**Kick-off: robot vacuum with mop pad**

A consumer appliance brand wants a floor robot to sell under its own name, for flats and small houses with hard floors, short carpet and pets. It should sweep, vacuum and wipe in one pass. We make it under contract, 100,000 a year. The ex-works cost aim is 75 dollars, without dock and box.

What the buyer asks:

- It passes under furniture with 90 mm of clearance.
- It turns on the spot in a 420 mm gap, soft bristles not counted.
- It weighs no more than 3.2 kg empty, so that anyone can carry it upstairs.
- It cleans hard floor for 2 hours at standard suction. The battery is 14.4 V nominal and the mean draw is 16 W at most.
- Suction is at least 1.2 kPa with the inlet shut.
- It travels at 0.25 m/s or more.
- It reaches dirt 40 mm beyond its own rim, for corners and skirting.
- It crosses thresholds of 15 mm and never drives down a stair.
- It holds at least 0.35 litre of dust and 90 ml of water.
- The user clears hair from everything that turns on the underside without tools.
- Cells and pack meet IEC 62133-2.

It must charge on the brand's existing dock, which gives 19 V and 0.6 A. The dock has two sprung contacts at 84 mm centres, 52 mm behind the robot's foremost point. They touch its underside 10 to 12 mm above the floor.

The brand's service centres must be able to change the battery with a screwdriver. Processes and suppliers are open. Please come back with a layout, a power budget and an honest list of what still needs testing.

**Design reasoning**

**What the brief loads onto the robot**

At 2.85 kg plus 0.2 kg of dust and 0.11 kg of water, the full robot weighs 3.16 kg, or 31 N. If the caster carried nothing, each drive wheel would take 15.5 N.

Two hours at the permitted 16 W would take 32 Wh. Four 18650 cells in series give 14.4 V × 2.2 Ah = 31.7 Wh, of which I count on nine tenths, 28.5 Wh. The real budget is therefore 14.2 W: blower 5.5, roller 4, wheels 2.2, side brushes 1.2, boards 1.3.

**Spending 90 mm of height**

At the tail the stack is a 4 mm pile, a 3 mm cloth backing, 1 mm of hook-and-loop tape, a 10 mm tank and a 54 mm bin. With the top shell it ends at 79 mm.

| Choice | Taken | Weighed against it | Why that loses |
|---|---|---|---|
| Finding the way | wheel encoders and infrared under a flat top | scanning turret | about 20 mm more makes 99 mm |
| Drive wheel | 68 mm | 80 mm | hood and deck add 11 mm over the tyre: 91 mm |
| Dust bin | slides out of the tail | lifts out of the top | needs a deck opening about 200 mm wide and another hinged moulding |
| Blower | inside the bin | in the chassis | behind the tub it would bar the bin's way out; elsewhere a second air seal is broken at each emptying |
| Water feed | three felt wicks | pump | adds pump, hose, driver and a wet connector; the cost aim rules it out |

**Turning on the spot**

The axle lies 21 mm behind the body's centre. The farthest hard point is the bumper's rib, 164.3 mm from that centre, so the swept circle is 2 × (164.3 + 21) = 371 mm. The caster stands 129.5 mm ahead of the axle. The battery fills the space between them.

**Wheels that drop and pull**

Each wheel's gear case is also its suspension arm. It swings 21° about a pin 60 mm ahead of the axle, which gives 22 mm of drop. A spring pulls 10 N at 39.5 mm above the pin, pressing the tyre down with 10 × 39.5 / 60 = 6.6 N.

Three stages of 46:12 give 56:1. The 3 W motor at 5,600 rpm makes 5.1 mN m; at 0.95 a mesh that is 0.25 N m at the wheel, against 0.15 N m rated. The controller holds 80 rpm, or 0.28 m/s. The current limit caps torque at 0.4 N m, which puts 29 N on the last teeth. They are 6 mm wide: 29 / (6 × 0.6 × 0.35) = 23 MPa at the root. The wheel's overhang puts 27 N on the 8 × 6 mm bronze bush, only 0.55 MPa.

**Getting dirt into the bin**

The wheel wells leave 185 mm between their walls. The roller's frame takes 171 mm and its gear case the rest, so the roller sits 6 mm off centre. It lies just behind the axle, with the bin's mouth straight behind it. The bristles reach 40 mm across on an axis 19 mm up, so they bite 1 mm.

On carpet the roller needs about 3 N × 20 mm = 0.06 N m. Its 8 W motor gives 9.9 mN m × 7.67 × 0.86 = 0.065 N m at 1,000 rpm. That is less than a tenth over a guessed drag, so the drag has to be measured on short carpet; if it is higher, the roller needs a stronger motor. The drive end runs in two bronze bushes, the idle end in an acetal cap.

Side brushes sweep into the 148 mm mouth. Three tufts dragging up to 0.1 N each at 80 mm need at most 0.024 N m; the bought gearmotor is rated at 0.03 N m. Each brush clips into a neck of the gearmotor's shaft with two PA6 fingers, 3 mm wide and 1 mm thick. To spring 0.3 mm at a length of 4.3 mm, each takes 1,200 × 3 × 0.3 / (4 × 4.3³) = 3.4 N. With 45° barbs and a friction of 0.3 the pair lets go at a pull of about 13 N.

At full power the 39 mm impeller turns at 24,000 rpm. Its rim runs at 49 m/s, so 0.5 × 1.2 × 49² = 1.4 kPa.

**Touching things and finding edges**

The bumper moves 4 mm and its pegs run in flared slots, so a slanting bump trips one side's switch. At full speed 4 mm lasts 14 ms, too short to brake, so four buffers take the blow. Three drop sensors look down, at the nose and about 57 mm ahead of each wheel axle.

**Pieces and processes**

At 100,000 a year, moulds pay for every rigid plastic piece. They ask for even walls, about 2.5 mm on most large pieces and 1.5 to 2 mm on most small ones, with 0.5 to 1° of draft on most faces.

| Pieces | Material | Process and what it asks |
|---|---|---|
| Chassis, shell, bumper, bin, gear cases, covers | PC-ABS | injection moulding; slides for side openings |
| Gears | acetal, PA6 | injection moulding; greased, rounded roots |
| Caster cup | acetal | injection moulding; lips spring off the tool |
| Roller frame | ABS | injection moulding; latches moulded in |
| Roller core | ABS | moulded, then 156 tuft holes drilled |
| Tank halves, window, lenses | PC | polished moulds; tank halves welded |
| Tyres | TPE | injection moulding; keyed to the hub |
| Scraper | natural rubber | extruded and cut |
| Bumper spring; dock plates | 301 stainless; brass | stamped; plates nickel plated |
| Wheel and latch springs | 304 stainless | coiled |
| Caster stem | C10C steel | cold headed, zinc plated |
| Gaskets, pads, wicks, pile | foam, felt, microfibre | die cut |

Motors, blower, battery with protection board, filter, switches, bushes, pins and screws are bought. All three main drives share one motor size, one pinion and one compound gear.

**Wiring**

One main board lies over the battery well with sockets round its edge. Power leads are 22 AWG. Each bumper lead has a service loop, and the arm leads have slack. Three sprung contacts carry the blower's supply, ground and speed signal; the supply is switched off while the bin is out.

**Building and servicing it**

Dock plates, sensors, switches, caster and brush drives go into the chassis first. Roller drive and wheel modules drop in from above, followed by the main board. The bin slides in, the top closes with six screws from below, and the bumper is hung. Battery, roller, frame, side brushes and mop follow from below.

Two screws open the battery door; the pack is drawn out on its lead and unplugged.

**Check against the brief**

- Height: met, 79 of 90 mm.
- Turning gap: met, 371 of 420 mm.
- Mass: met by estimate, 2.85 of 3.2 kg; to be weighed.
- Battery voltage and draw: met by budget, 14.4 V and 14.2 of 16 W.
- Two hours: to be tested. 28.5 / 14.2 = 2.0 h leaves no reserve for an ageing pack. The pack should change to 18650 cells of 2.6 Ah, which give 2.4 h in the same space.
- Suction: 1.4 kPa calculated at full power, to be tested. The grille's 396 holes total about 740 mm², less than the 1,150 mm² throat, so flow needs testing too.
- Speed: met, 0.28 m/s against 0.25.
- Reach: met by calculation in corners, not yet along skirting. In corners the diagonal gives 46 mm beyond the bumper's rib. Straight to the side it's only 105 + 83.5 - 162.5 = 26 mm, and bristles 14 mm longer would be run over by the tyres. Where the skirting is farther off than that, the controller therefore has to turn the nose 20° toward it every 80 mm, a routine that isn't in the model yet. The brush sits 139.6 mm from the middle of the axle, 48.8° off the nose, so it then reaches 139.6 × sin 68.8° + 83.5 - 162.5 = 51 mm beyond the rim's path, and 40 mm over a stretch of 83 mm. The rib swings out by only 9 mm. The time these turns take has to be tested.
- 15 mm threshold: missed with a square edge, to be tested with a bevelled one. A square edge stands higher than the caster's axle at 13 mm, so the roller can't climb it by itself. It also asks a grip of 28 / 19 = 1.5 from the tyre, and at 15.5 N a wheel needs 0.44 N m against 0.40. The underside, 10 to 12 mm up, and the mop's tank and cloth, at 8 and 4 mm, drag over either kind. A square edge asks for much larger wheels, and 80 mm ones already break the height limit: may the 15 mm apply to bevelled thresholds only?
- Stairs: to be tested on dark floors and in sunlight. No sensor looks down behind the wheels, so the robot may reverse only over floor it has just crossed.
- Dust: to be tested. The tub holds 0.40 litre gross, but the flap at its mouth needs some of that to swing.
- Water: to be tested. The chamber holds 98 × 160 × 7 mm = 0.11 litre gross, but the filler's neck reaches 4 mm below the roof, so the tank must be tilted to fill and some air stays in. Wick flow needs testing too.
- Hair without tools: to be tested. Roller and caster roller come out by hand. A screw in each side brush would ask for a screwdriver, so the brushes clip on and are pulled off by hand; their hold has to be tested. The drive wheels stay in, but can be cleaned in place: with the robot on its back, their springs push them out until the axle, at 34 - 22 = 12 mm, is level with the underside. Whether fingers also get the hair out from behind the hubs has to be tested.
- Dock: met; plates at 84 mm centres, 164.3 - 112.5 = 51.8 mm behind the foremost point and 10.6 mm up. The charger takes 0.5 A of the dock's 0.6 A, and its 16.8 V lies below the dock's 19 V.
- Battery change: met, with a screwdriver.
- IEC 62133-2: to be tested on the bought pack.
- 75 dollars: not costed; a priced parts list is due before release. Wicks, the flat top and the shared gears and motors serve it; the 156 drilled holes work against it.

One trade-off remains: the bin holds the blower, so it can't be rinsed.

Wiping stays open. The mop's pile only just reaches the floor, and nothing presses it down. It needs a longer pile or a sprung carrier, whose drag must be worked out against the wheels' grip.

The model that follows can't climb a square 15 mm edge. We need your answer on thresholds before we release it.

design.py (build123d, millimetres) builds the pieces and their assembly, and ends with product, the parts list, where each made piece names the folder of its shop programs. Its other words: bodies: what moves as one, the first standing still; joins: how the copies of a body hold; joints: a tree, each at 0 in the pose drawn; stops: copies that meet at the end of a range; couples: gears, screws, belts and cables; followers: pushed along until they touch; rolls: how it runs on the floor; springs: their two ends; cables: drawn only; order: each copy with the way it comes from, and how far; show: about six seconds of the product at work; along: threaded on before the wire is fixed; bends: pressed aside as the other moves; limbs: a latch, tab or flap that bends as part of its piece; yearly: how many are made in a year; spec: the ratings, loads, sizes and flows of such a product; drives: what moves each axis; tools: tool points with their payload. Part 1 of 4:

FILE: design.py
"""Round robot vacuum with a rear dust bin and a mop tank. The nose points to -x, the left side is -y."""
import math

from build123d import *


SIDES = (-1, 1)  # left, right
WALL, THIN, DRAFT, FINE = 2.5, 1.8, 1.0, 0.5  # walls of large and small mouldings, their drafts
PILOT = {2.0: 1.6, 2.2: 1.75, 2.6: 2.1, 2.9: 2.3}  # cored holes for thread-forming screws
EAR = 2.7  # a screwed lug leaves its screw two diameters of thread

# Body
BODY_R, TOP_R = 162.5, 160.6  # side wall at its foot and at the crest
UNDER_Z, SKIRT_Z, RIM_Z, TOP_Z = 12, 25.5, 27, 79
FLOOR = 3  # the chassis carries all the drives
FLOOR_Z = UNDER_Z + FLOOR
DISC_R, DISC_Z, DECK_Z = 143, 78, 75.5
CEILING_Z = DECK_Z - WALL
LEDGE_R, LEDGE_Z, LEDGE_FOOT = 152, 73.6, 71.3  # the bumper's lip slides on this ledge
NOSE_R, FLANGE_Z = 148, 20.6  # chassis rim behind the bumper
SHELL_END, BUMPER_END, GAP_SLANT = 3, -4.5, 0.35  # the two sides of the gap at the rim
TOWERS = [(x, s * y) for x, y in ((-89.5, 59), (-30, 122), (80, 118)) for s in SIDES]  # rear pair
TOWER_Z = 44
BUTTON_X, BUTTON_D, BUTTON_TRAVEL = -105, 33, 0.3
BUTTON_PLAY = 0.5  # over its flange, so that no tolerance holds the switch down
BUTTON_BOARD_Z, BUTTON_POST_Y = 62.5, 23
MAIN_SWITCH = (18, 152.5, 45)

# Bumper
BUMPER_WALL, BUMPER_TRAVEL, LIP_R = 2.6, 4, 147.5
WINDOW_Z, WINDOW_H, WINDOW_END, SCOOP_END, WINDOW_SUNK, WINDOW_BACK = 53, 29, -21, -14, 1, 3
RIB_R, RIB_Z0, RIB_Z1, RIB_END = 164.3, 29.3, 35, -21.5
RETAINER_R, RETAINER_ANGLES = 159, (-85, -57, -29, 0, 29, 57, 85)  # angles from the nose
IR_R, IR_Z, IR_ANGLES = 154.5, 49.5, (-71, -43, -9, 9, 43, 71)
IR_POST, IR_EYE, HOOD_T = (0, 13.2), 7, 1.2  # screw of an infrared board, its emitter and receiver, wall of its hood
LUG_X, LUG_L, LUG_Y, LUG_W = -17, 5, 143.3, 2.5  # pegs of the retainer, which run in closed slots
LUG_PLAY, BUMPER_SWAY, SLOT_FLARE = 0.4, 1.8, 30  # side play of the bumper at rest and pressed in, and the flanks that centre it again
SWAY_ROOM = BUMPER_SWAY - LUG_PLAY
BUFFER_ANGLES = (-36, -23, 23, 36)  # the bumper lands on buffers of the chassis before its switches run out of travel
LEAF_X, LEAF_T, LEAF_Z, LEAF_H, LEAF_FLAT, LEAF_WING, LEAF_BEND, LEAF_NOTCH = -145.5, 0.3, 28.5, 8, 13, 35, 11, (10, 1.5)
LEVER_AT, LEVER_Z, LEVER_T, LEVER_TAIL, LEVER_ANGLE = (-126, 62), 30, 3, 26, 36
BUMP_SWITCH = (-139, LEVER_AT[1] - LEVER_TAIL - 7, 28.6)  # the tail presses its leaf in by 3.3
SWITCH_L, SWITCH_W, SWITCH_H, SWITCH_HOLES, SWITCH_HOLE_H, SWITCH_ROOT = 12.8, 5.8, 6.5, 6.5, 1.7, -5  # ultra-miniature microswitch
SWITCH_SCREWS = [(BUMP_SWITCH[0] + SWITCH_HOLE_H, BUMP_SWITCH[1] + s * SWITCH_HOLES / 2) for s in SIDES]

# Underside
DROP_R, DROP_ANGLES, DROP_Z, DROP_BOARD_Z, DROP_SCREW = 139, (-75, 0, 75), 13, 24, 16.5
LENS_L, LENS_W, LENS_RIB = 21.6, 7.4, 1.4  # a black rib of the chassis parts the two lenses of a sensor
LENS_WEDGE = 30  # bends each beam by 18 degrees, so that the two cross at the floor
PLATE_X, PLATE_Y, PLATE_L, PLATE_W, PLATE_T, PLATE_Z, PLATE_TAB = -112.5, 42, 21, 17, 0.4, 11, 5
DOOR_X, DOOR_W, DOOR_L, DOOR_T, DOOR_SCREW_Y = -53.5, 58, 104, 2, 44.5
WELL_W, WELL_L, WELL_Z = 42.2, 69.4, 53.5  # battery well
PACK_SOCKET, POCKET_X0, POCKET_X1, POCKET_END = (-43, 42.3, 44), -50.2, -25.5, 47  # the pack is drawn out on its lead, and unplugged through the empty well
BOARD_X, BOARD_W, BOARD_L, BOARD_T, BOARD_Z, BOARD_CORNER = -53.5, 76, 104, 1.6, 62.5, 1.5
BOARD_HOLES = [(x, y) for x in (-19, 19) for y in (-30, 30)]
CASTER_X, CASTER_WELL_R, CASTER_ROOF, CASTER_TRAIL, CASTER_R, CASTER_W = -108.5, 23.5, 35, 7, 13, 20
CASTER_AXLE_D, CASTER_AXLE_L, CASTER_THROAT = 3, 28, 2.55
FINGER_T, FINGER_W, FINGER_ROOT, FINGER_SLIT = 1.5, 1.7, 18, 1.1  # the sprung lips that hold the caster's axle
BRUSH_X, BRUSH_Y, DISH_R, BRUSH_R, BRUSH_POSE = -71, 105, 28.5, 84, 187
BRUSH_DRIVE_Z, BRUSH_EAR_R, BRUSH_EAR_ANGLE, BRUSH_EAR_Z = 23.5, 21.5, 50, 31

# Gears, all of one module and greased
MODULE, PINION, GEAR, ROLLER_GEAR, SHIFT, BACKLASH, DEDENDUM = 0.6, 12, 46, 24, 0.3, 0.12, 1.4
FACE, AXLE_FACE, ROLLER_FACE, STEP = 2.2, 6, 5, 2.6  # the slow stages are the wide ones: 23 MPa at the roots when the drivers limit the current
CENTRES = MODULE * (PINION + GEAR) / 2
GEAR_ROOM, CASE_R, PLANE_A, SQUARE, END_PLAY = 15, 16.7, 2.1, 5.5, 0.25

# Wheel modules
AXLE_X, WHEEL_D, WHEEL_W, WHEEL_Y, HUB_D, LUGS = 21, 68, 17, 122, 56, 19
AXLE_Z = WHEEL_D / 2
ARM_Y, ARM_DEPTH, ARM_RISE, GUARD_R = 96, 13.7, 15, 21  # inboard face, depth of the case, slope toward the motor, disc beside the wheel
PIVOT, HORN, ANCHOR_X, DROP_ANGLE = (-39, 29), (-36, 68.5), 35, 21
WELL_FRONT, WELL_REAR, WELL_IN, WELL_STEP_X, WELL_STEP_Y, WELL_OUT = -16.5, 58, 95, 40, 109.5, 133
GUARD_REACH = WELL_STEP_X - PIVOT[0] - 1.2  # from the pivot: the disc swings clear of the well's step wherever the arm floats on its pin
BAY_FRONT, BAY_OUT, HOOD_Z, ARM_HOOD_Z = -44.5, 112.5, 72.3, 64.3
COVER_SCREWS = ((-45, 121), (-1, 140.2), (48, 102))
LIFT_SWITCH_X, LIFT_SWITCH_Z = -30.4, 15.3  # the dropped arm presses its leaf in by 3.3
SPRING_Y = ARM_Y + 7.5
ANCHOR, ANCHOR_TOP = (ANCHOR_X, SPRING_Y - 1), HORN[1] + 0.6  # the spring is hooked round this post, under a washer

# Roller
ROLLER_X, ROLLER_D, ROLLER_Y, CORE_L, CORE_D = 37, 40, -6, 142, 23
BITE = 1  # the bristles are so much longer than the way to the floor
ROLLER_Z = ROLLER_D / 2 - BITE
FRAME_X0, FRAME_X1, FRAME_Y0, FRAME_Y1, FRAME_Z = 14.4, 62.6, -92.4, 79, 9.8
MOUTH_X0, MOUTH_X1, MOUTH_L, SCRAPER_LEAN = 18.6, 57.3, 148, 20
TUNNEL_R, DRIVE_Y, DRIVE_DEPTH, DOME_R, DOME_END = 20.5, 79.3, 10.1, 12, 93.4
THROAT_L, THROAT_Z0, THROAT_Z1, THROAT_X = 72, 30, 46, 63.7
COMPOUND_END = DRIVE_DEPTH - END_PLAY
TONGUES, CATCHES, SILL_Z = (-50, 38), [ROLLER_Y + s * 50 for s in SIDES], 26
CATCH_W, CATCH_X, CATCH_ROOT, CATCH_Z, BARB_X, BARB_W = 20, 59.7, 24.8, 15, 63.45, 3.5  # thumb latches of the frame
CLAMP_SCREWS = [(60, ROLLER_Y + y) for y in (-71, -24, 24, 71)]
HOUSING_SCREWS = ((8.5, -70), (8.5, 20))
DRIVE_SCREWS = ((10.5, 19), (58, 38))  # x and z

# Bin
BIN_Z0, BIN_Z1, BIN_X, BIN_Y, BIN_ANGLE, SHOULDER_X = 18.3, 72.4, 66, 100, 51.4, 98.2
BIN_FLOOR = BIN_Z0 + WALL
TUB_X, TUB_Z, TUB_WALL, FILTER_X, FILTER_SLOT = 121, 69.6, 2.2, 107, 98
FILTER_L, FILTER_H, FILTER_T, PREFILTER_T = 97, 48, 9, 4
FILTER_Z = TUB_Z - FILTER_H
LID_HINGE, LID_ARM_Y, LID_ARM_W, LID_OPEN, LID_CATCH_W = (129.5, 69), 62, 14, 100, 20
FAN_Z, FAN_D, FAN_L, FAN_X, FAN_INLET = 45.5, 46, 21.5, 123.3, 28
BIN_TOWERS, CONTACT = ((133, -45), (133, 45)), (-112, 44)
PINS_X, PADS_X, CONTACT_BODY = SHOULDER_X - 5.9, SHOULDER_X + 5.1, 3.8  # backs of the blower's two connectors, length to their flanges
GRILLE_Z, GRILLE_PITCH, GRILLE_ROWS, GRILLE_COLUMNS, GRILLE_START = 49, 4, 9, 22, 40.5
LATCH_W, LATCH_Z0, LATCH_Z1, LATCH_X, LATCH_TRAVEL = 42, 37.5, 63, 147, 3

# Mop
TAIL_X, TANK_X, APRON_X, TANK_Z0, TANK_Z1, TANK_WALL = 173, 66, 58.5, 8, 18, 1.5
WATER_Y, FILLER, WICKS, TANK_HOOK = 80, (90, -55), ((112, -55), (112, 0), (112, 55)), (90, 110)
CLOTH_T, CLOTH_Z = 3, 4  # the bound backing; its pile reaches from there to the floor


def polar(r, angle, at=(0, 0)):
    return at[0] + r * math.cos(math.radians(angle)), at[1] + r * math.sin(math.radians(angle))


def swung(point, about, angle):
    """A point in a plane, turned about another."""
    dx, dy = point[0] - about[0], point[1] - about[1]
    return polar(math.hypot(dx, dy), math.degrees(math.atan2(dy, dx)) + angle, about)


def wall_r(z):
    """Radius of the leaning side wall at a height."""
    return BODY_R + (TOP_R - BODY_R) * (z - SKIRT_Z) / (TOP_Z - SKIRT_Z)


def from_nose(r, angle, z=0):
    """A place on the front half: its x points outward."""
    return Rot(0, 0, 180 - angle) * Pos(r, 0, z)


def across(side, x, y, z):
    """A place whose z points out to that side, and whose x points to the tail."""
    return Plane(origin=(x, y, z), x_dir=(1, 0, 0), z_dir=(0, side, 0)).location


def lengthwise(x, y=0, z=0):
    """A place whose z points to the tail, x to the right and y up."""
    return Plane(origin=(x, y, z), x_dir=(0, 1, 0), z_dir=(1, 0, 0)).location


def plan(points, r=0):
    """A closed outline; a point marked "arc" is the middle of an arc between its neighbours."""
    edges = []
    for k, point in enumerate(points):
        ahead = points[(k + 1) % len(points)]
        if len(ahead) == 3:
            edges.append(Edge.make_three_point_arc(point, ahead[:2], points[(k + 2) % len(points)]))
        elif len(point) == 2:
            edges.append(Edge.make_line(point, ahead))
    face = Face(Wire(edges))
    face = face if face.normal_at().Z > 0 else -face
    return face.fillet_2d(r, face.vertices()) if r else face


def rect(x0, x1, y0, y1, r=0):
    return plan([(x0, y0), (x1, y0), (x1, y1), (x0, y1)], r)


def stadium(length, width):
    """A slot along y."""
    with BuildSketch() as sketch:
        SlotOverall(length, width, rotation=90)
    return sketch.face()


def grown(outline, by):
    with BuildSketch() as sketch:
        add(outline)
        offset(amount=by, kind=Kind.INTERSECTION)
    return sketch.face()


def link(*circles):
    """The outline round a chain of circles (x, y, r), with straight flanks between neighbours."""
    with BuildSketch() as sketch:
        for (x0, y0, r0), (x1, y1, r1) in zip(circles, circles[1:]):
            way = math.degrees(math.atan2(y1 - y0, x1 - x0))
            flank = math.degrees(math.acos((r0 - r1) / math.hypot(x1 - x0, y1 - y0)))
            a, b = (x0, y0), (x1, y1)
            add(plan([polar(r0, way + flank, a), (*polar(r0, way + 180, a), "arc"), polar(r0, way - flank, a),
                      polar(r1, way - flank, b), (*polar(r1, way, b), "arc"), polar(r1, way + flank, b)]))
    return sketch.face()


def prism(outline, z0, z1, lean=FINE):
    """An outline, true at z0 and extruded to z1; its sides lean in by the draft on the way."""
    way = Vector(0, 0, z1 - z0)
    solid = Solid.extrude(outline.moved(Pos(0, 0, z0)), way)
    if not lean:
        return solid
    sides = [face for face in solid.faces() if abs(face.normal_at().Z) < 0.5]
    return solid.draft(sides, Plane(origin=(0, 0, z0), z_dir=way), lean)


def block(x0, x1, y0, y1, z0, z1, lean=FINE, r=0):
    return prism(rect(x0, x1, y0, y1, r), z0, z1, lean)


def post(x, y, d, z0, z1, lean=FINE):
    """A round boss or core pin, d across at z0."""
    base, height = Plane(origin=(x, y, z0), z_dir=(0, 0, z1 - z0)), abs(z1 - z0)
    if not lean:
        return Solid.make_cylinder(d / 2, height, base)
    return Solid.make_cone(d / 2, d / 2 - height * math.tan(math.radians(lean)), height, base)


def pilot(x, y, d, z0, z1):
    """The cored hole for a thread-forming screw, with its lead-in at z0."""
    r, lead, taper = PILOT[d] / 2, math.copysign(0.3, z1 - z0), abs(z1 - z0) / 2 * math.tan(math.radians(FINE))
    return turned([(0, z0 - lead), (r + 0.35, z0 - lead), (r + 0.35, z0), (r + taper, z0 + lead), (r - taper, z1), (0, z1)], x, y)


def bush_seat(mouth, land, end, d=11, grip=0.06):
    """The press seat of a bush: a drafted lead from the mouth, then a straight land."""
    return turned([(0, mouth), (d / 2 + 0.1, mouth), ((d - grip) / 2, land), ((d - grip) / 2, end), (0, end)])


def turned(profile, x=0, y=0):
    """A profile of (radius, z), revolved about an upright axis."""
    return Solid.revolve(Plane.XZ * plan(profile), 360, Axis.Z).moved(Pos(x, y))


def along_y(outline, y0, y1, lean=0):
    """An outline of (x, z), extruded from y0 to y1."""
    return prism(outline, -y0, -y1, lean).moved(Plane.XZ.location)


def along_x(outline, x0, x1, lean=0):
    """An outline of (y, z), extruded from x0 to x1."""
    return prism(outline, x0, x1, lean).moved(lengthwise(0))


def circle(x, y, d):
    return Face(Wire.make_circle(d / 2, Plane(origin=(x, y, 0))))


def both(*solids):
    """Features of the right side, and their mirror images on the left."""
    return [*solids, *(solid.mirror(Plane.XZ) for solid in solids)]


def behind(x):
    """All that lies behind a slanted end at the bumper gap, in plan."""
    inner, outer = x - GAP_SLANT * (BODY_R - 130), x + GAP_SLANT * (175 - BODY_R)
    return plan([(inner, -130), (outer, -175), (200, -175), (200, 175), (outer, 175), (inner, 130)])


def bay_sector(angle):
    """The part of the rear wall that belongs to the bin, in plan."""
    return plan([polar(150, -angle), polar(175, -angle), (200, -140), (200, 140), polar(175, angle), polar(150, angle)])


# Gear centres in the arm, as (x, z) from the axle: axle, second gear, first gear, motor
ARM_AXES = [polar(k * CENTRES, 180 - ARM_RISE) for k in range(4)]
ARM_SCREWS = [swung(p, (0, 0), -ARM_RISE) for p in ((-CENTRES / 2, 14.7), (-CENTRES / 2, -14.7), (-3 * CENTRES - 10.5, 0))] + [polar(17.6, -45)]
# Gear centres in the roller drive, as (x, -z) from the roller: roller, idler, compound gear, motor
DRIVE_WAYS = (-92, -135, -195)
DRIVE_AXES = [(0, 0), polar(MODULE * (ROLLER_GEAR + GEAR) / 2, DRIVE_WAYS[0])]
DRIVE_AXES += [polar(CENTRES, DRIVE_WAYS[1], DRIVE_AXES[1])]
DRIVE_AXES += [polar(CENTRES, DRIVE_WAYS[2], DRIVE_AXES[2])]
DRIVE_LID_SCREWS = [polar(11.5, DRIVE_WAYS[2] - 15, DRIVE_AXES[3]), polar(17.4, -55, DRIVE_AXES[1]), polar(17.4, 140, DRIVE_AXES[1])]
MOTOR_D, MOTOR_L, MOTOR_SHAFT, MOTOR_BOSS, MOTOR_HOLES, MOTOR_TAGS = 27.7, 38, 2.3, 10, 16, 10  # 385 can motor, two M2.5 holes in its face


def arm_edge(x, edge, drop=0):
    """Height of the arm's upper (1) or lower (-1) flank at x, with the wheel dropped by an angle."""
    axle, slope = swung((AXLE_X, AXLE_Z), PIVOT, -drop), math.radians(ARM_RISE + drop)
    return axle[1] + (axle[0] - x) * math.tan(slope) + edge * CASE_R / math.cos(slope)


# ---------------------------------------------------------------- chassis
WHEEL_WELL = [(WELL_FRONT, WELL_IN), (WELL_STEP_X, WELL_IN), (WELL_STEP_X, WELL_STEP_Y), (WELL_REAR, WELL_STEP_Y), (WELL_REAR, WELL_OUT), (WELL_FRONT, WELL_OUT)]
WHEEL_BAY = [(BAY_FRONT, WELL_IN), *WHEEL_WELL[1:], (WELL_FRONT, BAY_OUT), (BAY_FRONT, BAY_OUT)]
BRUSH_EARS = [polar(BRUSH_EAR_R, BRUSH_EAR_ANGLE + a, (BRUSH_X, BRUSH_Y)) for a in (0, 180)]
DROP_PLACES = [from_nose(DROP_R, a) * Rot(0, 0, 180 * (a > 0)) for a in DROP_ANGLES]
IR_POSTS = [from_nose(IR_R, a) * Pos(*IR_POST) for a in IR_ANGLES]
PIVOT_PIN_Y, PIVOT_PIN_L = 91.5, 32


def pivot_seat():
    """The seat of the arm's pin, half in the chassis and half in the wheel cover."""
    return along_y(circle(*PIVOT, 4.04), PIVOT_PIN_Y - 0.2, PIVOT_PIN_Y + PIVOT_PIN_L + 0.2)


def underbody(lift):
    """The room under the tail that the tank takes up."""
    return along_y(plan([(APRON_X - lift, 0), (APRON_X - lift, UNDER_Z + lift / 2), (64.5 - lift / 2, BIN_Z0 + lift), (200, BIN_Z0 + lift), (200, 0)]), -180, 180)


def chassis_room():
    """The inside of the chassis, with all that stands on its floor left out."""
    with BuildPart() as room:
        add(turned([(0, FLOOR_Z), (130.6, FLOOR_Z), (138.2, 17.7), (139, 22.8), (145.7, 23), (145.9, RIM_Z), (180, RIM_Z), (180, 90), (0, 90)]))
        add(turned([(0, FLOOR_Z), (140.5, FLOOR_Z), (150.6, 18.6), (153.4, 26.1), (157.6, 26.4), (157.7, RIM_Z + 1), (0, RIM_Z + 1)]) & prism(behind(SHELL_END + 2.5), RIM_Z + 2, 10, DRAFT))
        add(underbody(WALL), mode=Mode.SUBTRACT)
        # wheel bays with their pin saddles and the bosses for the covers
        add(both(prism(grown(plan(WHEEL_BAY), WALL), UNDER_Z, PIVOT[1]),
                 block(PIVOT[0] - 4, PIVOT[0] + 4, 90, WELL_IN, UNDER_Z, PIVOT[1] + 2.5), block(PIVOT[0] - 5, PIVOT[0] + 5, 121.2, 125.2, UNDER_Z, PIVOT[1]),
                 block(COVER_SCREWS[1][0] - 1, COVER_SCREWS[1][0] + 1, WELL_OUT + 1, COVER_SCREWS[1][1], UNDER_Z, PIVOT[1]),
                 *(post(x, y, 6, PIVOT[1], UNDER_Z, -FINE) for x, y in COVER_SCREWS)), mode=Mode.SUBTRACT)
        add(both(prism(plan(WHEEL_BAY), FLOOR_Z, 40, -FINE)))
        stop_z = arm_edge(WELL_FRONT, -1, DROP_ANGLE)
        add(both(block(WELL_FRONT - 2.5, WELL_FRONT, WELL_IN - 1, BAY_OUT - 2, UNDER_Z, stop_z, 0),
                 block(LIFT_SWITCH_X - 7.9, LIFT_SWITCH_X + 7.9, SPRING_Y - 4.4, SPRING_Y + 4.4, UNDER_Z, LIFT_SWITCH_Z + 3)), mode=Mode.SUBTRACT)
        add(both(block(LIFT_SWITCH_X - 3, WELL_FRONT - 3, WELL_IN - 4, WELL_IN + 1, 17, 40, -FINE)))  # way for the lift switch's lead
        # side-brush domes and the bosses for their drives
        add(both(turned([(0, 19), (11.6, 19), (15.4, 20.3, "arc"), (18.5, BRUSH_DRIVE_Z), (25.5, BRUSH_DRIVE_Z), (30.2, 13), (0, 13)], BRUSH_X, BRUSH_Y),
                 *(post(x, y, 6, BRUSH_EAR_Z, 15, -FINE) for x, y in BRUSH_EARS)), mode=Mode.SUBTRACT)
        # battery well, with the pocket for its plug and the posts of the main board on its roof
        pz = PACK_SOCKET[2]
        add([block(DOOR_X - DOOR_W / 2 - 2, DOOR_X + DOOR_W / 2 + 2, -DOOR_L / 2 - 2, DOOR_L / 2 + 2, UNDER_Z, UNDER_Z + DOOR_T + WALL, DRAFT, 8),
             block(DOOR_X - WELL_W / 2 - FLOOR, DOOR_X + WELL_W / 2 + FLOOR, -WELL_L / 2 - FLOOR, WELL_L / 2 + FLOOR, UNDER_Z, WELL_Z + WALL, FINE, 4),
             block(POCKET_X0 - WALL, POCKET_X1 + WALL, 30, POCKET_END + WALL, UNDER_Z, pz, FINE, 3),
             *both(post(DOOR_X, DOOR_SCREW_Y, 5.4, UNDER_Z, 23), turned([(0, 13), (12.8, 13), (9.5, 18.6), (0, 18.6)], DOOR_X, DOOR_L / 2)),
             *(post(BOARD_X + x, y, 5.6, BOARD_Z, WELL_Z + 1, -FINE) for x, y in BOARD_HOLES)], mode=Mode.SUBTRACT)
        # caster well, screw towers, pockets of the drop sensors
        add([post(CASTER_X, 0, 2 * (CASTER_WELL_R + WALL), UNDER_Z, CASTER_ROOF + WALL, DRAFT), post(CASTER_X, 0, 8.5, CASTER_ROOF, 43),
             *(post(x, y, 11, UNDER_Z, TOWER_Z + 1, DRAFT) for x, y in TOWERS),
             *(at * prism(stadium(28, 12.6), DROP_BOARD_Z, DROP_Z, -FINE) for at in DROP_PLACES), *(from_nose(DROP_R, a) * block(3, 7.6, -11, 11, 21, DROP_BOARD_Z) for a in DROP_ANGLES),
             *(at * post(0, -DROP_SCREW, 5.2, DROP_BOARD_Z, 15, -FINE) for at in DROP_PLACES)], mode=Mode.SUBTRACT)
        # posts that the bumper spring is woven through, lever posts, seats of the bump switches
        add([block(LEAF_X - LEAF_T - 1.9, LEAF_X - LEAF_T - 0.05, -5, 5, LEAF_Z + LEAF_H, 22, -FINE), block(LEAF_X - 1.5, LEAF_X + 1.2, -4.8, 4.8, 22, LEAF_Z + 1.5),
             *both(block(LEAF_X + 0.05, LEAF_X + 1.8, 7, 11, LEAF_Z + LEAF_H, 22, -FINE),
                   post(*LEVER_AT, 6, LEVER_Z - 0.1, 15, -FINE), post(*LEVER_AT, 4.4, 25, LEVER_Z + LEVER_T + 0.2, 0),
                   *(post(x, y, 4.4, BUMP_SWITCH[2], 16, -FINE) for x, y in SWITCH_SCREWS))], mode=Mode.SUBTRACT)
        # floor ribs, sill and bosses for the roller housing, walls of the bin bay, bracket of the main switch
        hx, hy = TANK_HOOK
        wx, wy, wz = MAIN_SWITCH
        add([block(-7, -4.6, -94, 94, UNDER_Z, PIVOT[1] - 0.5), block(-7, -4.6, -34, 34, UNDER_Z, 48), block(FRAME_X1 + 0.1, 65.5, -102, 102, UNDER_Z, SILL_Z),
             *(post(x, y, 6, ROLLER_Z, UNDER_Z, -FINE) for x, y in HOUSING_SCREWS),
             *both(block(-31, -6, 24, 26.4, UNDER_Z, 48), block(DOOR_X - 16, DOOR_X - 14, 36, 78, UNDER_Z, 22), block(DOOR_X - 15, -6, 68, 70, UNDER_Z, 22), block(-88, -76, 14, 16, UNDER_Z, 36),
                   block(FRAME_X1 + 0.1, 65.5, 73, 102, UNDER_Z, 55), block(FRAME_X1 + 0.4, SHOULDER_X + 1, BIN_Y + 0.6, BIN_Y + 3.4, BIN_Z0, 71),
                   block(SHOULDER_X - 3.4, SHOULDER_X + 1, BIN_Y + 2, 123.2, BIN_Z0, 71), block(hx - 5, hx + 5.5, hy - 4, hy + 2.6, BIN_Z0, 28),
                   turned([(154.7, 25), (157.6, 25), (157.2, 71), (155.1, 71)]) & block(31, 110, 100, 170, 24, 72),
                   turned([(145.3, 22), (NOSE_R - 0.15, 22), (NOSE_R - 0.15, RIM_Z), (NOSE_R - 0.35, 46), (145.55, 46)]) & prism(plan([(-25, 60), (-25, 170), (-130, 170), (-130, 112), (-70, 60)]), 21, 47),
                   block(LUG_X - 2, LUG_X + LUG_L + BUMPER_TRAVEL + 2, LUG_Y - BUMPER_SWAY - 2, NOSE_R - 1.5, 17, RIM_Z)),
             block(wx - 10, wx + 10, wy - 2.4, wy - 0.1, wz + 8, 16, -FINE)], mode=Mode.SUBTRACT)
    return room.part


def chassis_openings():
    """For the roller housing, the bin, the pack's socket and the barbs of the roller frame."""
    x, y, z = PACK_SOCKET
    return [block(FRAME_X0 - 0.15, FRAME_X1 + 0.15, FRAME_Y0 - 0.15, DRIVE_Y + 0.1, 5, 100, -FINE),
            block(65.7, 200, -BIN_Y + 3.7, BIN_Y - 3.7, 10, 20.9, -FINE), block(SHOULDER_X + 0.05, 200, -200, 200, 10, 100, -FINE),
            block(x - 6.1, x + 6.1, y - 3.6, y + 3.6, z - WALL - 1, 100, -FINE),
            *(block(FRAME_X1 - 1, BARB_X + 0.25, y - CATCH_W / 2 - 0.6, y + CATCH_W / 2 + 0.6, CATCH_Z, 100, -FINE) for y in CATCHES)]


def barb_places():
    """The middles of the four barbs of the roller frame, along y."""
    return [y + s * (CATCH_W - BARB_W) / 2 for y in CATCHES for s in SIDES]


def contact_seat(back, shoulder, mouth):
    """The stepped seat of one half of the blower's connector, along x."""
    y, z = CONTACT
    return along_x(rect(y - 5.97, y + 5.97, z - 2.97, z + 2.97), back, mouth) + along_x(rect(y - 7.1, y + 7.1, z - 3.9, z + 3.9), shoulder, mouth)


def chassis_ports():
    """Seats of the main switch and of the blower's contact pins."""
    x, y, z = MAIN_SWITCH
    return [along_y(rect(x - 6.75, x + 6.75, z - 4.4, z + 4.4), y - 4, 200), contact_seat(SHOULDER_X - 5, PINS_X + CONTACT_BODY, 200)]


def plate_land():
    """The low step under a charging plate, whose sides flare out into the bevel."""
    x, inner, outer = PLATE_X - 4, PLATE_Y - 15.8, PLATE_Y + 15.8
    return plan([(PLATE_X + 8, inner), (x - 3, inner), (x - 9, inner - 1.6, "arc"), polar(130.8, 171.5), (*polar(130.8, 162), "arc"),
                 polar(130.8, 152), (x + 5, outer + 0.7, "arc"), (x + 9, outer), (PLATE_X + 8, outer)])


def lug_slot():
    """The slot for a peg of the retainer, in plan: it flares, so that the bumper gives way sideways too."""
    knee, end = LUG_X + SWAY_ROOM / math.tan(math.radians(SLOT_FLARE)), LUG_X + LUG_L + BUMPER_TRAVEL + 0.2
    flank = [(LUG_X, LUG_PLAY), (knee, BUMPER_SWAY), (end, BUMPER_SWAY)]
    return plan([*((x, LUG_Y - play) for x, play in flank), *((x, LUG_Y + LUG_W + play) for x, play in flank[::-1])])


def make_chassis():
    with BuildPart() as part:
        # hull: a stepped nose that the bumper's retainer cups, and a bevelled rear
        add(turned([(0, UNDER_Z), (131, UNDER_Z), (140.6, 15.4), (141.4, FLANGE_Z), (NOSE_R - 0.2, FLANGE_Z), (NOSE_R + 0.4, 80), (0, 80)]))
        add(turned([(0, UNDER_Z), (141, UNDER_Z), (153, 16.5), (155.5, 23.5), (159.6, 24.3), (159.9, 80), (0, 80)]) & prism(behind(SHELL_END - 0.4), RIM_Z + 55, 10, FINE))
        add([*(at * prism(stadium(28, 12.6), DROP_BOARD_Z, DROP_Z) for at in DROP_PLACES),
             *both(block(PLATE_X - 12, PLATE_X + 12, PLATE_Y - 15.5, PLATE_Y + 15.5, 16, PLATE_Z, 10, 4), prism(plate_land(), UNDER_Z + 1, PLATE_Z + 0.5, 10)),
             along_y(circle(ROLLER_X, ROLLER_Z, 2 * DOME_R), DRIVE_Y, DOME_END) & block(0, 60, DRIVE_Y - 1, DOME_END, 14, 0, DRAFT)])
        add(underbody(0), mode=Mode.SUBTRACT)
        add(chassis_room(), mode=Mode.SUBTRACT)
        # buffers for the bumper, walls round its slots, and ledges for the barbs of the roller frame
        struck = Pos(BUMPER_TRAVEL, 0) * leaning_wall(40, BUMPER_WALL)
        add([*(from_nose(0, a) * block(140, 165, -2.5, 2.5, RIM_Z, LEVER_Z - 0.4) & struck for a in BUFFER_ANGLES),
             *(from_nose(0, a) * block(140, NOSE_R - 1, -2.5, 2.5, RIM_Z, 22, -FINE) for a in BUFFER_ANGLES), *both(prism(grown(lug_slot(), 1.6), FLANGE_Z, RIM_Z, -FINE)),
             *(block(FRAME_X1, 65.4, y - BARB_W / 2 - 0.3, y + BARB_W / 2 + 0.3, BIN_Z0 + 0.5, CATCH_Z - 2.5) for y in barb_places())])
        # openings for wheels, roller and bin
        add([*both(prism(plan(WHEEL_WELL), FLOOR_Z, 5, -DRAFT)), *chassis_openings(),
             along_y(circle(ROLLER_X, ROLLER_Z, 2 * DOME_R - 3.2), DRIVE_Y - 1, DOME_END - THIN) & block(0, 60, 70, DOME_END - THIN, 18, 0, DRAFT)], mode=Mode.SUBTRACT)
        # pockets from below
        finger = turned([(0, 11), (11, 11), (7.5, 16), (0, 16)], DOOR_X, DOOR_L / 2) & block(-80, -30, DOOR_L / 2 - 2.5, 70, 10, 20, 5)
        add([*both(turned([(0, 16.5), (12, 16.5), (17, 17.9, "arc"), (20.5, 21), (24, 21), (DISH_R + 0.5, 11), (0, 11)], BRUSH_X, BRUSH_Y), finger),
             block(DOOR_X - DOOR_W / 2 - 0.4, DOOR_X + DOOR_W / 2 + 0.4, -DOOR_L / 2 - 0.4, DOOR_L / 2 + 0.4, UNDER_Z - 1, UNDER_Z + DOOR_T, DRAFT, 6.4),
             block(DOOR_X - WELL_W / 2, DOOR_X + WELL_W / 2, -WELL_L / 2, WELL_L / 2, UNDER_Z, WELL_Z, FINE, 1), block(POCKET_X0, POCKET_X1, 32.5, POCKET_END, UNDER_Z, PACK_SOCKET[2] - WALL, FINE, 1),
             post(CASTER_X, 0, 2 * CASTER_WELL_R, 10, CASTER_ROOF, DRAFT), *(post(x, y, 7, 10, TOWER_Z - WALL, DRAFT) for x, y in TOWERS)], mode=Mode.SUBTRACT)
        # seats, slots and notches
        hx, hy = TANK_HOOK
        lens_seat = prism(stadium(24.6, 9.2), DROP_Z + 1.6, DROP_BOARD_Z + 1, -FINE) + prism(stadium(LENS_L + 0.1, LENS_W + 0.1), 10, 16, 0)
        lens_seats = (lens_seat - block(-9, 9, -LENS_RIB / 2, LENS_RIB / 2, DROP_Z + 1.6, 30) - block(-9, 9, -LENS_RIB / 2, LENS_RIB / 2, 9, DROP_Z + 1.6, 0)).solids()
        notch = turned([(136.4, 11), (136.4, 14.5), (139.9, 15.7), (140.7, FLANGE_Z - 0.4), (143, FLANGE_Z - 0.4), (143, 11)]) & from_nose(0, 29) * block(120, 150, -9.5, 9.5, 10, 22, 2)
        add([*(at * seat for at in DROP_PLACES for seat in lens_seats), *both(notch),
             *both(pivot_seat(), block(PIVOT[0] - 2.02, PIVOT[0] + 2.02, PIVOT_PIN_Y - 0.2, WELL_IN + 1, PIVOT[1], PIVOT[1] + 3, -DRAFT),
                   prism(lug_slot(), RIM_Z + 0.1, FLANGE_Z - 1, -FINE),
                   prism(grown(rect(LIFT_SWITCH_X - SWITCH_L / 2, LIFT_SWITCH_X + SWITCH_L / 2, SPRING_Y - SWITCH_W / 2, SPRING_Y + SWITCH_W / 2), 0.1), LIFT_SWITCH_Z, 20, -FINE),
                   *(block(PLATE_X - PLATE_TAB / 2 - 0.2, PLATE_X + PLATE_TAB / 2 + 0.2, PLATE_Y + s * (PLATE_L / 2 + 0.4) - 0.8, PLATE_Y + s * (PLATE_L / 2 + 0.4) + 0.8, 9, 16, 0) for s in SIDES),
                   block(hx - 3.3, hx + 3.3, hy - 2.2, hy + 0.9, 15, 29, -FINE)),
             *chassis_ports()], mode=Mode.SUBTRACT)
        # holes
        add([post(CASTER_X, 0, 4.2, 30, 45, 0), *both(post(BRUSH_X, BRUSH_Y, 8.2, 15, 25, 0)),
             *(post(x, y, 3.2, 40, 46, 0) for x, y in TOWERS), *(post(x, y, 6.9, TOWER_Z, 46, -5) for x, y in TOWERS),
             *both(*(pilot(x, y, 2.6, PIVOT[1], PIVOT[1] - 8) for x, y in COVER_SCREWS), *(pilot(x, y, 2.6, BRUSH_EAR_Z, BRUSH_EAR_Z - 7.5) for x, y in BRUSH_EARS),
                   pilot(DOOR_X, DOOR_SCREW_Y, 2.0, UNDER_Z + DOOR_T, 21.5), pilot(*LEVER_AT, 2.2, LEVER_Z + LEVER_T + 0.2, 25),
                   *(pilot(x, y, 2.0, BUMP_SWITCH[2], BUMP_SWITCH[2] - 5.5) for x, y in SWITCH_SCREWS)),
             *(pilot(BOARD_X + x, y, 2.6, BOARD_Z, BOARD_Z - 7.5) for x, y in BOARD_HOLES), *(pilot(x, y, 2.6, ROLLER_Z, 13.1) for x, y in HOUSING_SCREWS),
             *(at * pilot(0, -DROP_SCREW, 2.2, DROP_BOARD_Z, DROP_BOARD_Z - 5.6) for at in DROP_PLACES)], mode=Mode.SUBTRACT)
    return part.part


def countersink(x, y, z, way):
    """The hole for a countersunk screw whose head lies at z and whose shank runs up (1) or down (-1)."""
    return turned([(0, z - way), (2, z - way), (2, z + way * 0.1), (1.1, z + way), (1.1, z + 4 * way), (0, z + 4 * way)], x, y)


def make_battery_door():
    with BuildPart() as part:
        add(block(-DOOR_W / 2, DOOR_W / 2, -DOOR_L / 2, DOOR_L / 2, 0, DOOR_T, DRAFT, 6))
        add([block(-19, 19, y - 0.6, y + 0.6, DOOR_T - 1, DOOR_T + 1) for y in (-25, 0, 25)])  # ribs under the pack
        add([block(-20.5, 20.5, -37, 37, -1, 0.4, 10, 1), *(countersink(0, s * DOOR_SCREW_Y, 0, 1) for s in SIDES)], mode=Mode.SUBTRACT)
        add(block(-15.5, 15.5, -32, 32, 0.5, 0.15, 10, 1))
    return part.part


# ---------------------------------------------------------------- top
def rim_crest(inner_r):
    """The top of the rim, dished toward the disc: profile points from the wall inward."""
    return [(wall_r(78), 78), (TOP_R - 0.3, 78.7, "arc"), (TOP_R - 1, TOP_Z), (158.4, TOP_Z), (153.4, 76.8, "arc"), (inner_r, DECK_Z)]


def main_switch_window():
    x, y, z = MAIN_SWITCH
    return along_y(rect(x - 9, x + 9, z - 7, z + 7, 2), y + 3, 200, -DRAFT)


def bin_bay():
    return prism(bay_sector(BIN_ANGLE + 0.2), BIN_Z1 + 0.5, 20, -DRAFT)


def peg_holes():
    return [post(x, y, 3.6, TOWER_Z + 11, 80, -FINE) for x, y in TOWERS]


def make_top_shell():
    with BuildPart() as part:
        # rear wall and rim, closed at the bumper gaps
        add(turned([(0, SKIRT_Z), (BODY_R, SKIRT_Z), *rim_crest(146), (0, DECK_Z)]) & (prism(behind(SHELL_END), LEDGE_FOOT, 20) + prism(behind(SHELL_END), LEDGE_FOOT, 80)))
        add(turned([(0, 20), (BODY_R - WALL + 0.2, 20), (TOP_R - WALL, 76.4), (153.8, 74.3), (146.4, CEILING_Z), (0, CEILING_Z)]) & prism(behind(SHELL_END + 2.8), 80, 19, -FINE), mode=Mode.SUBTRACT)
        add([turned([(0, 20), (NOSE_R - 0.4, 20), (NOSE_R - 1.2, CEILING_Z), (0, CEILING_Z)]), turned([(0, 20), (BODY_R - WALL + 0.15, 20), (BODY_R - WALL + 0.1, RIM_Z + 0.2), (0, RIM_Z + 0.2)]),
             bin_bay()], mode=Mode.SUBTRACT)
        # deck, and the ledge for the bumper's lip
        add(post(0, 0, 2 * DISC_R + 0.4, DECK_Z, CEILING_Z, -DRAFT))
        add(turned([(141, CEILING_Z + 0.3), (141.2, LEDGE_FOOT), (LEDGE_R, LEDGE_FOOT), (LEDGE_R - 0.1, LEDGE_Z), (141, LEDGE_Z)]) - prism(behind(SHELL_END + 1), 70, 76, 0))
        # rails that keep the bin from tipping, skirts that close the gaps, ribs, keeper of the bumper spring, posts
        add(both(block(BIN_X - 2, SHOULDER_X, 84, 86, CEILING_Z + 1, BIN_Z1 + 0.3)))
        add([*(block(x - 0.75, x + 0.75, -84, 72, CEILING_Z + 1, 66) for x in (6, 23, 40, 57)), *(block(6, 57, y - 0.75, y + 0.75, CEILING_Z + 1, 66) for y in range(-84, 73, 26)),
             *(from_nose(0, a) * block(104, 142, -0.75, 0.75, CEILING_Z + 1, 70) for a in (-65, -50, -22, 22, 50, 65))])
        add(turned([(146.3, RIM_Z + 0.2), (NOSE_R, RIM_Z + 0.2), (NOSE_R + 0.9, 72), (145.8, 72)]) & block(-24, 0.6, -160, 160, 73, 25, FINE))
        add([block(LEAF_X - 1.2, LEAF_X + 0.9, -4, 4, LEAF_Z + LEAF_H + 0.2, 72, -FINE), *(post(x, y, 6.6, TOWER_Z, DECK_Z - 1, -FINE) for x, y in TOWERS),
             *both(post(BUTTON_X, BUTTON_POST_Y, 5, BUTTON_BOARD_Z + BOARD_T, DECK_Z - 1, -FINE))])
        add([*(Pos(at.position) * block(-3.2, 3.2 + BUMPER_TRAVEL, -3.2 - SWAY_ROOM, 3.2 + SWAY_ROOM, 70, 75, 0, 3.2) for at in IR_POSTS),
             post(BUTTON_X, 0, BUTTON_D + 0.8, CEILING_Z - 1, 80, -DRAFT), main_switch_window(),
             *peg_holes(), *(pilot(x, y, 2.9, TOWER_Z, TOWER_Z + 9) for x, y in TOWERS),
             *both(pilot(BUTTON_X, BUTTON_POST_Y, 2.2, BUTTON_BOARD_Z + BOARD_T, CEILING_Z))], mode=Mode.SUBTRACT)
    return part.part


def make_top_disc():
    with BuildPart() as part:
        add(post(0, 0, 2 * DISC_R, DECK_Z, DISC_Z, DRAFT))
        fillet(part.edges().sort_by(Axis.Z)[-1], 0.8)
        add([post(x, y, 3.8, DECK_Z + 1, DECK_Z - 3, DRAFT) for x, y in TOWERS])  # pegs
        add(post(BUTTON_X, 0, BUTTON_D + 0.6, DECK_Z - 1, 80, -DRAFT), mode=Mode.SUBTRACT)
    return part.part


TACT_H = 5  # 6 x 6 tactile switch, to the top of its plunger


def make_button():
    r, stem, flange = BUTTON_D / 2, BUTTON_BOARD_Z + BOARD_T + TACT_H, CEILING_Z - BUTTON_PLAY
    with BuildPart() as part:
        add(turned([(0, DISC_Z - 0.5), (7, DISC_Z - 0.4, "arc"), (r - 2.5, DISC_Z), (r - 0.6, DISC_Z), (r - 0.1, DISC_Z - 0.5), (r, flange), (r + 2, flange), (r + 2.05, flange - 1.3),
                    (r - 1.5, flange - 1.3), (r - 1.7, DISC_Z - 2), (1.25, DISC_Z - 2.1), (1.15, stem), (0, stem)]))
    return part.part


# ---------------------------------------------------------------- bumper
def leaning_wall(inside, outside):
    """A ring that follows the side wall, between two depths below its face."""
    return turned([(wall_r(20) - inside, 20), (wall_r(20) - outside, 20), (wall_r(76) - outside, 76), (wall_r(76) - inside, 76)])


def window_shape(end, play=0.0):
    """The window from the side: a band with a half-round end."""
    r = WINDOW_H / 2 - play
    return along_y(plan([(-180, WINDOW_Z - r), (end - WINDOW_H / 2, WINDOW_Z - r), (end - play, WINDOW_Z, "arc"), (end - WINDOW_H / 2, WINDOW_Z + r), (-180, WINDOW_Z + r)]), -180, 180)


def window_opening():
    return window_shape(WINDOW_END) & leaning_wall(WINDOW_BACK + 0.05, -3)


def bumper_gap():
    return prism(behind(BUMPER_END), SKIRT_Z - 0.5, 100, -FINE)


def make_bumper():
    with BuildPart() as part:
        add(turned([(BODY_R - BUMPER_WALL, SKIRT_Z), (BODY_R, SKIRT_Z), *rim_crest(LIP_R), (LIP_R - 0.1, LEDGE_Z + 0.1), (LEDGE_R + 0.5, LEDGE_Z + 0.3), (wall_r(76) - BUMPER_WALL, 76)]))
        # projecting rib with the bead above it
        rib = turned([(161, RIB_Z0 - 0.4), (RIB_R, RIB_Z0 + 0.3), (RIB_R, RIB_Z1 - 0.3), (wall_r(RIB_Z1) + 0.7, RIB_Z1 + 0.3), (wall_r(37.5) + 0.5, 37.5), (161, 38.2)])
        ramp = plan([(-180, -170), (RIB_END - 12, -170), (RIB_END + 2, -159), (RIB_END + 2, 159), (RIB_END - 12, 170), (-180, 170)])
        add(rib & prism(ramp, RIB_Z0 - 1, 40, 8))
        # ribs that back the window and take the retainer's screws, posts for the infrared boards
        add([from_nose(RETAINER_R, a) * block(-2.1, 3.5, -2, 2, SKIRT_Z, 77, -FINE, 0.7) & leaning_wall(8, 1.5) for a in RETAINER_ANGLES])
        add([at * post(0, 0, 4.4, IR_Z + BOARD_T + HOOD_T, 75.6, -FINE) for at in IR_POSTS])
        add([bumper_gap(), window_opening(), window_shape(SCOOP_END) & leaning_wall(WINDOW_SUNK, -3)], mode=Mode.SUBTRACT)
        add([*(from_nose(RETAINER_R, a) * pilot(0, 0, 2.0, SKIRT_Z, SKIRT_Z + 8) for a in RETAINER_ANGLES),
             *(at * pilot(0, 0, 2.2, IR_Z + BOARD_T + HOOD_T, IR_Z + 15) for at in IR_POSTS)], mode=Mode.SUBTRACT)
    return part.part


def make_window():
    with BuildPart() as part:
        add(leaning_wall(WINDOW_BACK, WINDOW_SUNK))
        add(window_shape(WINDOW_END, 0.1), mode=Mode.INTERSECT)
    return part.part


RETAINER_Z = 23.5

def make_retainer():
    with BuildPart() as part:
        add(turned([(BODY_R - 0.3, SKIRT_Z), (BODY_R - 0.4, 24.7), (161.3, RETAINER_Z), (155.5, RETAINER_Z), (154.4, 19), (146, 15.8), (145.9, 17.6), (152.7, 20.2), (153.6, SKIRT_Z)]))
        # pads under the chassis flange
        pads = [from_nose(0, a) * block(146.2, 153.2, -1, 1, 16, FLANGE_Z - 0.5) for a in (-29, 29)]
        add([pad & turned([(140, 26), (140, 14.5), (153.6, 19.6), (154.6, 26)]) for pad in pads])
        # notches that clear the drop sensors over the bumper's travel
        reach = [146.2 + BUMPER_TRAVEL * math.cos(a) + SWAY_ROOM * abs(math.sin(a)) for a in map(math.radians, DROP_ANGLES)]
        add([prism(behind(BUMPER_END), 14, 27, -FINE), *(from_nose(0, a) * prism(plan([(135, -24), (r, -15.5), (r, 15.5), (135, 24)]), 14, 22, 0) for a, r in zip(DROP_ANGLES, reach)),
             *(from_nose(RETAINER_R, a) * countersink(0, 0, RETAINER_Z, 1) for a in RETAINER_ANGLES)], mode=Mode.SUBTRACT)
        # a tab at each end reaches under the flange; its peg, in a slot there, ties the ends of the bumper together
        add(both(block(LUG_X - 3, LUG_X + LUG_L + 0.02, LUG_Y - 0.02, 149.5, 17.6, FLANGE_Z - 0.5), block(LUG_X, LUG_X + LUG_L, LUG_Y, LUG_Y + LUG_W, FLANGE_Z - 0.5, SKIRT_Z)))
    return part.part


def make_drop_lens():
    """A cup for the emitter or the receiver. Its floor is a prism that is thick toward the rib."""
    start, foot = LENS_RIB / 2 + 0.1, 7.6
    wedge = plan([(0, 0), (foot, 0), (foot, 1.2), (0, 1.2 + foot * math.tan(math.radians(LENS_WEDGE)))])
    with BuildPart() as part:
        add(prism((stadium(LENS_L, LENS_W) & rect(-9, 9, start, 20)).face(), 0, 1.7, 0))
        add(prism((stadium(24.4, 9) & rect(-9, 9, start, 20)).face(), 1.6, DROP_BOARD_Z - DROP_Z - 0.05))
        add(prism(rect(-2.7, 2.7, start + 1.3, 9.7, 1.6), 1.2, 12, -FINE) - along_x(wedge, -5, 5), mode=Mode.SUBTRACT)
    return part.part


HOOD_FRONT, HOOD_EYE, HOOD_HIGH, HOOD_LOW = 2.7, 2.2, 7.6, 4.4


def hood_tunnels():
    """One each for the emitter and the obstacle receiver; between them the dock receiver looks through a slot, 19 degrees to each side."""
    half = IR_EYE - HOOD_EYE - HOOD_T
    return [block(-9, HOOD_FRONT - HOOD_T, -half, half, 0, HOOD_HIGH) + block(0, 4, -2, 2, 0, HOOD_HIGH), *both(block(-9, 4, IR_EYE - HOOD_EYE, IR_EYE + HOOD_EYE, 0, HOOD_LOW))]


def make_sensor_hood():
    """A black baffle on an infrared board, clamped by its screw and clocked by its edge."""
    inner, outer, front, edge = IR_EYE - HOOD_EYE, IR_EYE + HOOD_EYE, HOOD_FRONT, IR_BOARD[3] + 0.1
    with BuildPart() as part:
        add([block(-8.2, front, -inner, inner, 0, HOOD_HIGH + HOOD_T), block(-3.2, front, -outer - HOOD_T, outer + HOOD_T, 0, HOOD_LOW + HOOD_T),
             block(-3, front - 0.2, outer, edge + HOOD_T, 0, HOOD_T), block(-3, front - 0.2, edge, edge + HOOD_T, 0, -HOOD_T)])
        add([*hood_tunnels(), post(*IR_POST, 2.4, -1, 2, 0)], mode=Mode.SUBTRACT)
    return part.part


# ---------------------------------------------------------------- bin
TUB = [(BIN_X, -BIN_Y), (108, -BIN_Y), (TUB_X, -87), (TUB_X, 87), (108, BIN_Y), (BIN_X, BIN_Y)]
TUB_LEAN = (TUB_Z - BIN_Z0) * math.tan(math.radians(FINE))  # how much wider the tub is at its rim
LID_FRONT, LEDGE_UNDER, LID_BARB_W, LID_CATCH_T = BIN_X - TUB_LEAN, 56, 10, 1.7  # the lid's catch holds here
OUTLET, VOLUTE_L = (0, FAN_D / 2 - 1), 15  # foot and head of the blower's outlet above its axis, and its length


def throat(grow=0.0):
    """The suction opening, as (y, z)."""
    return rect(ROLLER_Y - THROAT_L / 2 - grow, ROLLER_Y + THROAT_L / 2 + grow, THROAT_Z0 - grow, THROAT_Z1 + grow, 3 + grow)


def bin_ports():
    """Mouth, seat of the contact pads and fan inlet."""
    return [along_x(throat(), BIN_X + 3, 30, -DRAFT), contact_seat(SHOULDER_X + 3.5, PADS_X - CONTACT_BODY, 30),
            along_x(circle(0, FAN_Z, FAN_INLET), TUB_X - 3, 200, -DRAFT)]


def lid_recess():
    """Where the lid's barb catches in the front of the tub."""
    return along_x(rect(-LID_BARB_W / 2 - 1, LID_BARB_W / 2 + 1, LEDGE_UNDER - 3.5, LEDGE_UNDER), LID_FRONT + 1, 0, -FINE)


def fan_room():
    """All that lies behind the bin's shoulders, which bear on the chassis."""
    return block(SHOULDER_X - 0.03, 200, -200, 200, 24, 100, -FINE)


def make_bin():
    with BuildPart() as part:
        # floor of the fan room with the bevel under the tail, and the dust tub
        add(turned([(0, BIN_Z0), (152.6, BIN_Z0), (155.3, 23.5), (159.7, 24.3), (159.8, RIM_Z), (0, RIM_Z)]) & block(SHOULDER_X, 200, -180, 180, RIM_Z + 1, 15, DRAFT))
        add(turned([(0, BIN_FLOOR), (151.2, BIN_FLOOR), (153.7, 25.6), (157.8, 26.3), (157.9, 30), (0, 30)]) & block(SHOULDER_X + 2.6, 200, -180, 180, 31, 15, FINE), mode=Mode.SUBTRACT)
        shoulders = both(prism(plan([(SHOULDER_X - 2, 99), (SHOULDER_X + 2.7, 99), (SHOULDER_X + 2.7, 120.3), (SHOULDER_X - 2, 124)]), BIN_Z0 + 1, TUB_Z))
        add([prism(plan(TUB), BIN_Z0, TUB_Z, -FINE), prism(grown(plan(TUB), TUB_LEAN), TUB_Z, BIN_Z0 + 1, -FINE) & block(SHOULDER_X + 1, 200, -200, 200, 0, 80, 0), *(wall & fan_room() for wall in shoulders)])
        add(prism(grown(plan(TUB), -TUB_WALL), BIN_FLOOR, 75, -FINE), mode=Mode.SUBTRACT)
        # runners, filter guides, blower cradle, latch guides and screw towers
        add(both(block(BIN_X + 1, SHOULDER_X + 2.5, BIN_Y - 6.2, BIN_Y - 1, BIN_FLOOR - 1, BIN_FLOOR + 2.4, 0)))
        add(both(block(BIN_X - 5, SHOULDER_X + 0.3, BIN_Y - 4, 110, BIN_FLOOR + 0.1, 15, -DRAFT)), mode=Mode.SUBTRACT)
        guide = [(TUB_X - 1, 49.2), (FILTER_X + 9, 51.4), (FILTER_X - 6.5, 51.4), (FILTER_X - 6.5, 45.5), (FILTER_X - 4, 45.5), (FILTER_X - 4, FILTER_SLOT / 2), (FILTER_X + 9, FILTER_SLOT / 2), (FILTER_X + 9, 46), (TUB_X - 1, 46)]
        fan_end = FAN_X + FAN_L
        add([*both(prism(plan(guide), BIN_FLOOR - 1, TUB_Z), block(fan_end, fan_end + 1.6, 14.5, 22, BIN_FLOOR - 1, 42),
                   prism(plan([(LATCH_X - 2.1, 20.5), (LATCH_X - 0.1, 20.5), (LATCH_X - 0.1, 23.1), (LATCH_X + 3.7, 23.1), (LATCH_X + 3.7, 25), (LATCH_X - 2.1, 25)]), BIN_FLOOR - 0.5, LATCH_Z1 - LATCH_TRAVEL),
                   block(LATCH_X + 1.9, LATCH_X + 3.7, 20.5, 24, BIN_FLOOR - 0.5, LATCH_Z0 + 2), block(LATCH_X - 1.2, LATCH_X - 0.1, 21.2, 22.4, LATCH_Z1 - LATCH_TRAVEL, BIN_FLOOR - 0.5, 0)),
             *(block(x, x + THIN, -16, 16, BIN_FLOOR - 1, 28) - along_x(circle(0, FAN_Z, FAN_D + 0.1), FAN_X, fan_end) for x in (FAN_X + 3, fan_end - 6)),
             block(TUB_X, FAN_X + 10, 25, 27, BIN_FLOOR - 1, FAN_Z + OUTLET[0] - 0.05),
             *(post(x, y, 10, BIN_Z0 + 1, TOWER_Z, DRAFT) for x, y in BIN_TOWERS), post(LATCH_X + 1, 0, 3.4, BIN_FLOOR - 1, BIN_FLOOR + 3, 3)])
        # step under the filters, and saddles for the lid's pins
        (hx, hz), saddle = LID_HINGE, LID_ARM_Y + LID_ARM_W / 2
        add([block(FILTER_X - PREFILTER_T - 1, FILTER_X + FILTER_T + 1, -FILTER_SLOT / 2 - 1, FILTER_SLOT / 2 + 1, BIN_FLOOR - 1, FILTER_Z),
             *both(block(TUB_X - 1, hx + 4.2, saddle - 0.1, saddle + 2.6, BIN_FLOOR - 1, TUB_Z))])
        add(both(along_y(plan([(hx - 1.6, hz), (hx, hz - 1.6, "arc"), (hx + 1.6, hz), (hx + 1.9, hz + 2), (hx - 1.9, hz + 2)]), saddle - 1, saddle + 4)), mode=Mode.SUBTRACT)
        add([*bin_ports(), lid_recess(), *(post(x, y, 6.4, BIN_Z0 - 1, TOWER_Z - WALL, DRAFT) for x, y in BIN_TOWERS), *(post(x, y, 2.9, 40, 46, 0) for x, y in BIN_TOWERS)], mode=Mode.SUBTRACT)
    return part.part


def cover_openings(full):
    """The latch window and the exhaust grille, whose holes grow toward its middle. All run along x."""
    holes = [along_x(rect(-LATCH_W / 2, LATCH_W / 2, LATCH_Z0, LATCH_Z1, 2.5), 155, 170, -DRAFT)]
    for column in range(GRILLE_COLUMNS):
        x, y = polar(wall_r(GRILLE_Z), GRILLE_START - math.degrees(column * GRILLE_PITCH / wall_r(GRILLE_Z)))
        for row in range(GRILLE_ROWS):
            up = row - GRILLE_ROWS // 2
            d = max(1.2, 2 - 0.2 * abs(up) - 0.2 * max(0, 3 - column)) - 2 * full
            holes += [along_x(circle(s * y, GRILLE_Z + up * GRILLE_PITCH, d), x - 5, x + 3) for s in SIDES]
    return holes


def make_bin_cover(full=0.0):
    """With full, the rear wall stands so much proud on both faces and in the grille's holes."""
    under, inner = BIN_Z1 - THIN, WALL + full
    lid_stop = LID_HINGE[0] + (BIN_Z1 - LID_HINGE[1]) * math.tan(math.radians(LID_OPEN / 2))  # the open lid leans on the ends of two slots
    with BuildPart() as part:
        add(turned([(0, under), (wall_r(under) - inner, under), (BODY_R - inner, SKIRT_Z), (BODY_R + full, SKIRT_Z), (wall_r(BIN_Z1 - 0.4) + full, BIN_Z1 - 0.4), (wall_r(BIN_Z1) - 0.4, BIN_Z1), (0, BIN_Z1)]))
        add(prism(bay_sector(BIN_ANGLE - 0.2), BIN_Z1, 20, FINE), mode=Mode.INTERSECT)
        add([block(80, SHOULDER_X, -130, 130, under - 1, 75, 0), Pos(0.7, 0) * prism(grown(plan(TUB), TUB_LEAN + 0.4), under - 1, 75, 0),
             *both(block(TUB_X - 1, lid_stop, LID_ARM_Y - LID_ARM_W / 2 - 0.3, LID_ARM_Y + LID_ARM_W / 2 + 0.3, under - 1, 75, 0)),
             block(149.5, 158.2, -6.3, 6.3, under - 1, 75, 0) & turned([(0, 60), (wall_r(60) - inner - 0.1, 60), (wall_r(76) - inner - 0.1, 76), (0, 76)])], mode=Mode.SUBTRACT)
        add([*(post(x, y, 6, TOWER_Z, under + 1, -FINE) for x, y in BIN_TOWERS), block(FAN_X + 8, FAN_X + 8 + THIN, -10, 10, under + 1, FAN_Z + FAN_D / 2 + 0.05),
             block(FAN_X + 2, FAN_X + 10, 25, 26.4, under + 1, FAN_Z + OUTLET[1] + 0.05)])
        add([*(pilot(x, y, 2.6, TOWER_Z, TOWER_Z + 9) for x, y in BIN_TOWERS), *(post(x, y, 3, TOWER_Z + 11, 75, -FINE) for x, y in BIN_TOWERS)], mode=Mode.SUBTRACT)
        add(cover_openings(full), mode=Mode.SUBTRACT)
    return part.part


BOLT_X, BOLT_Z, LATCH_SEAT = 157.8, 75.2, 34
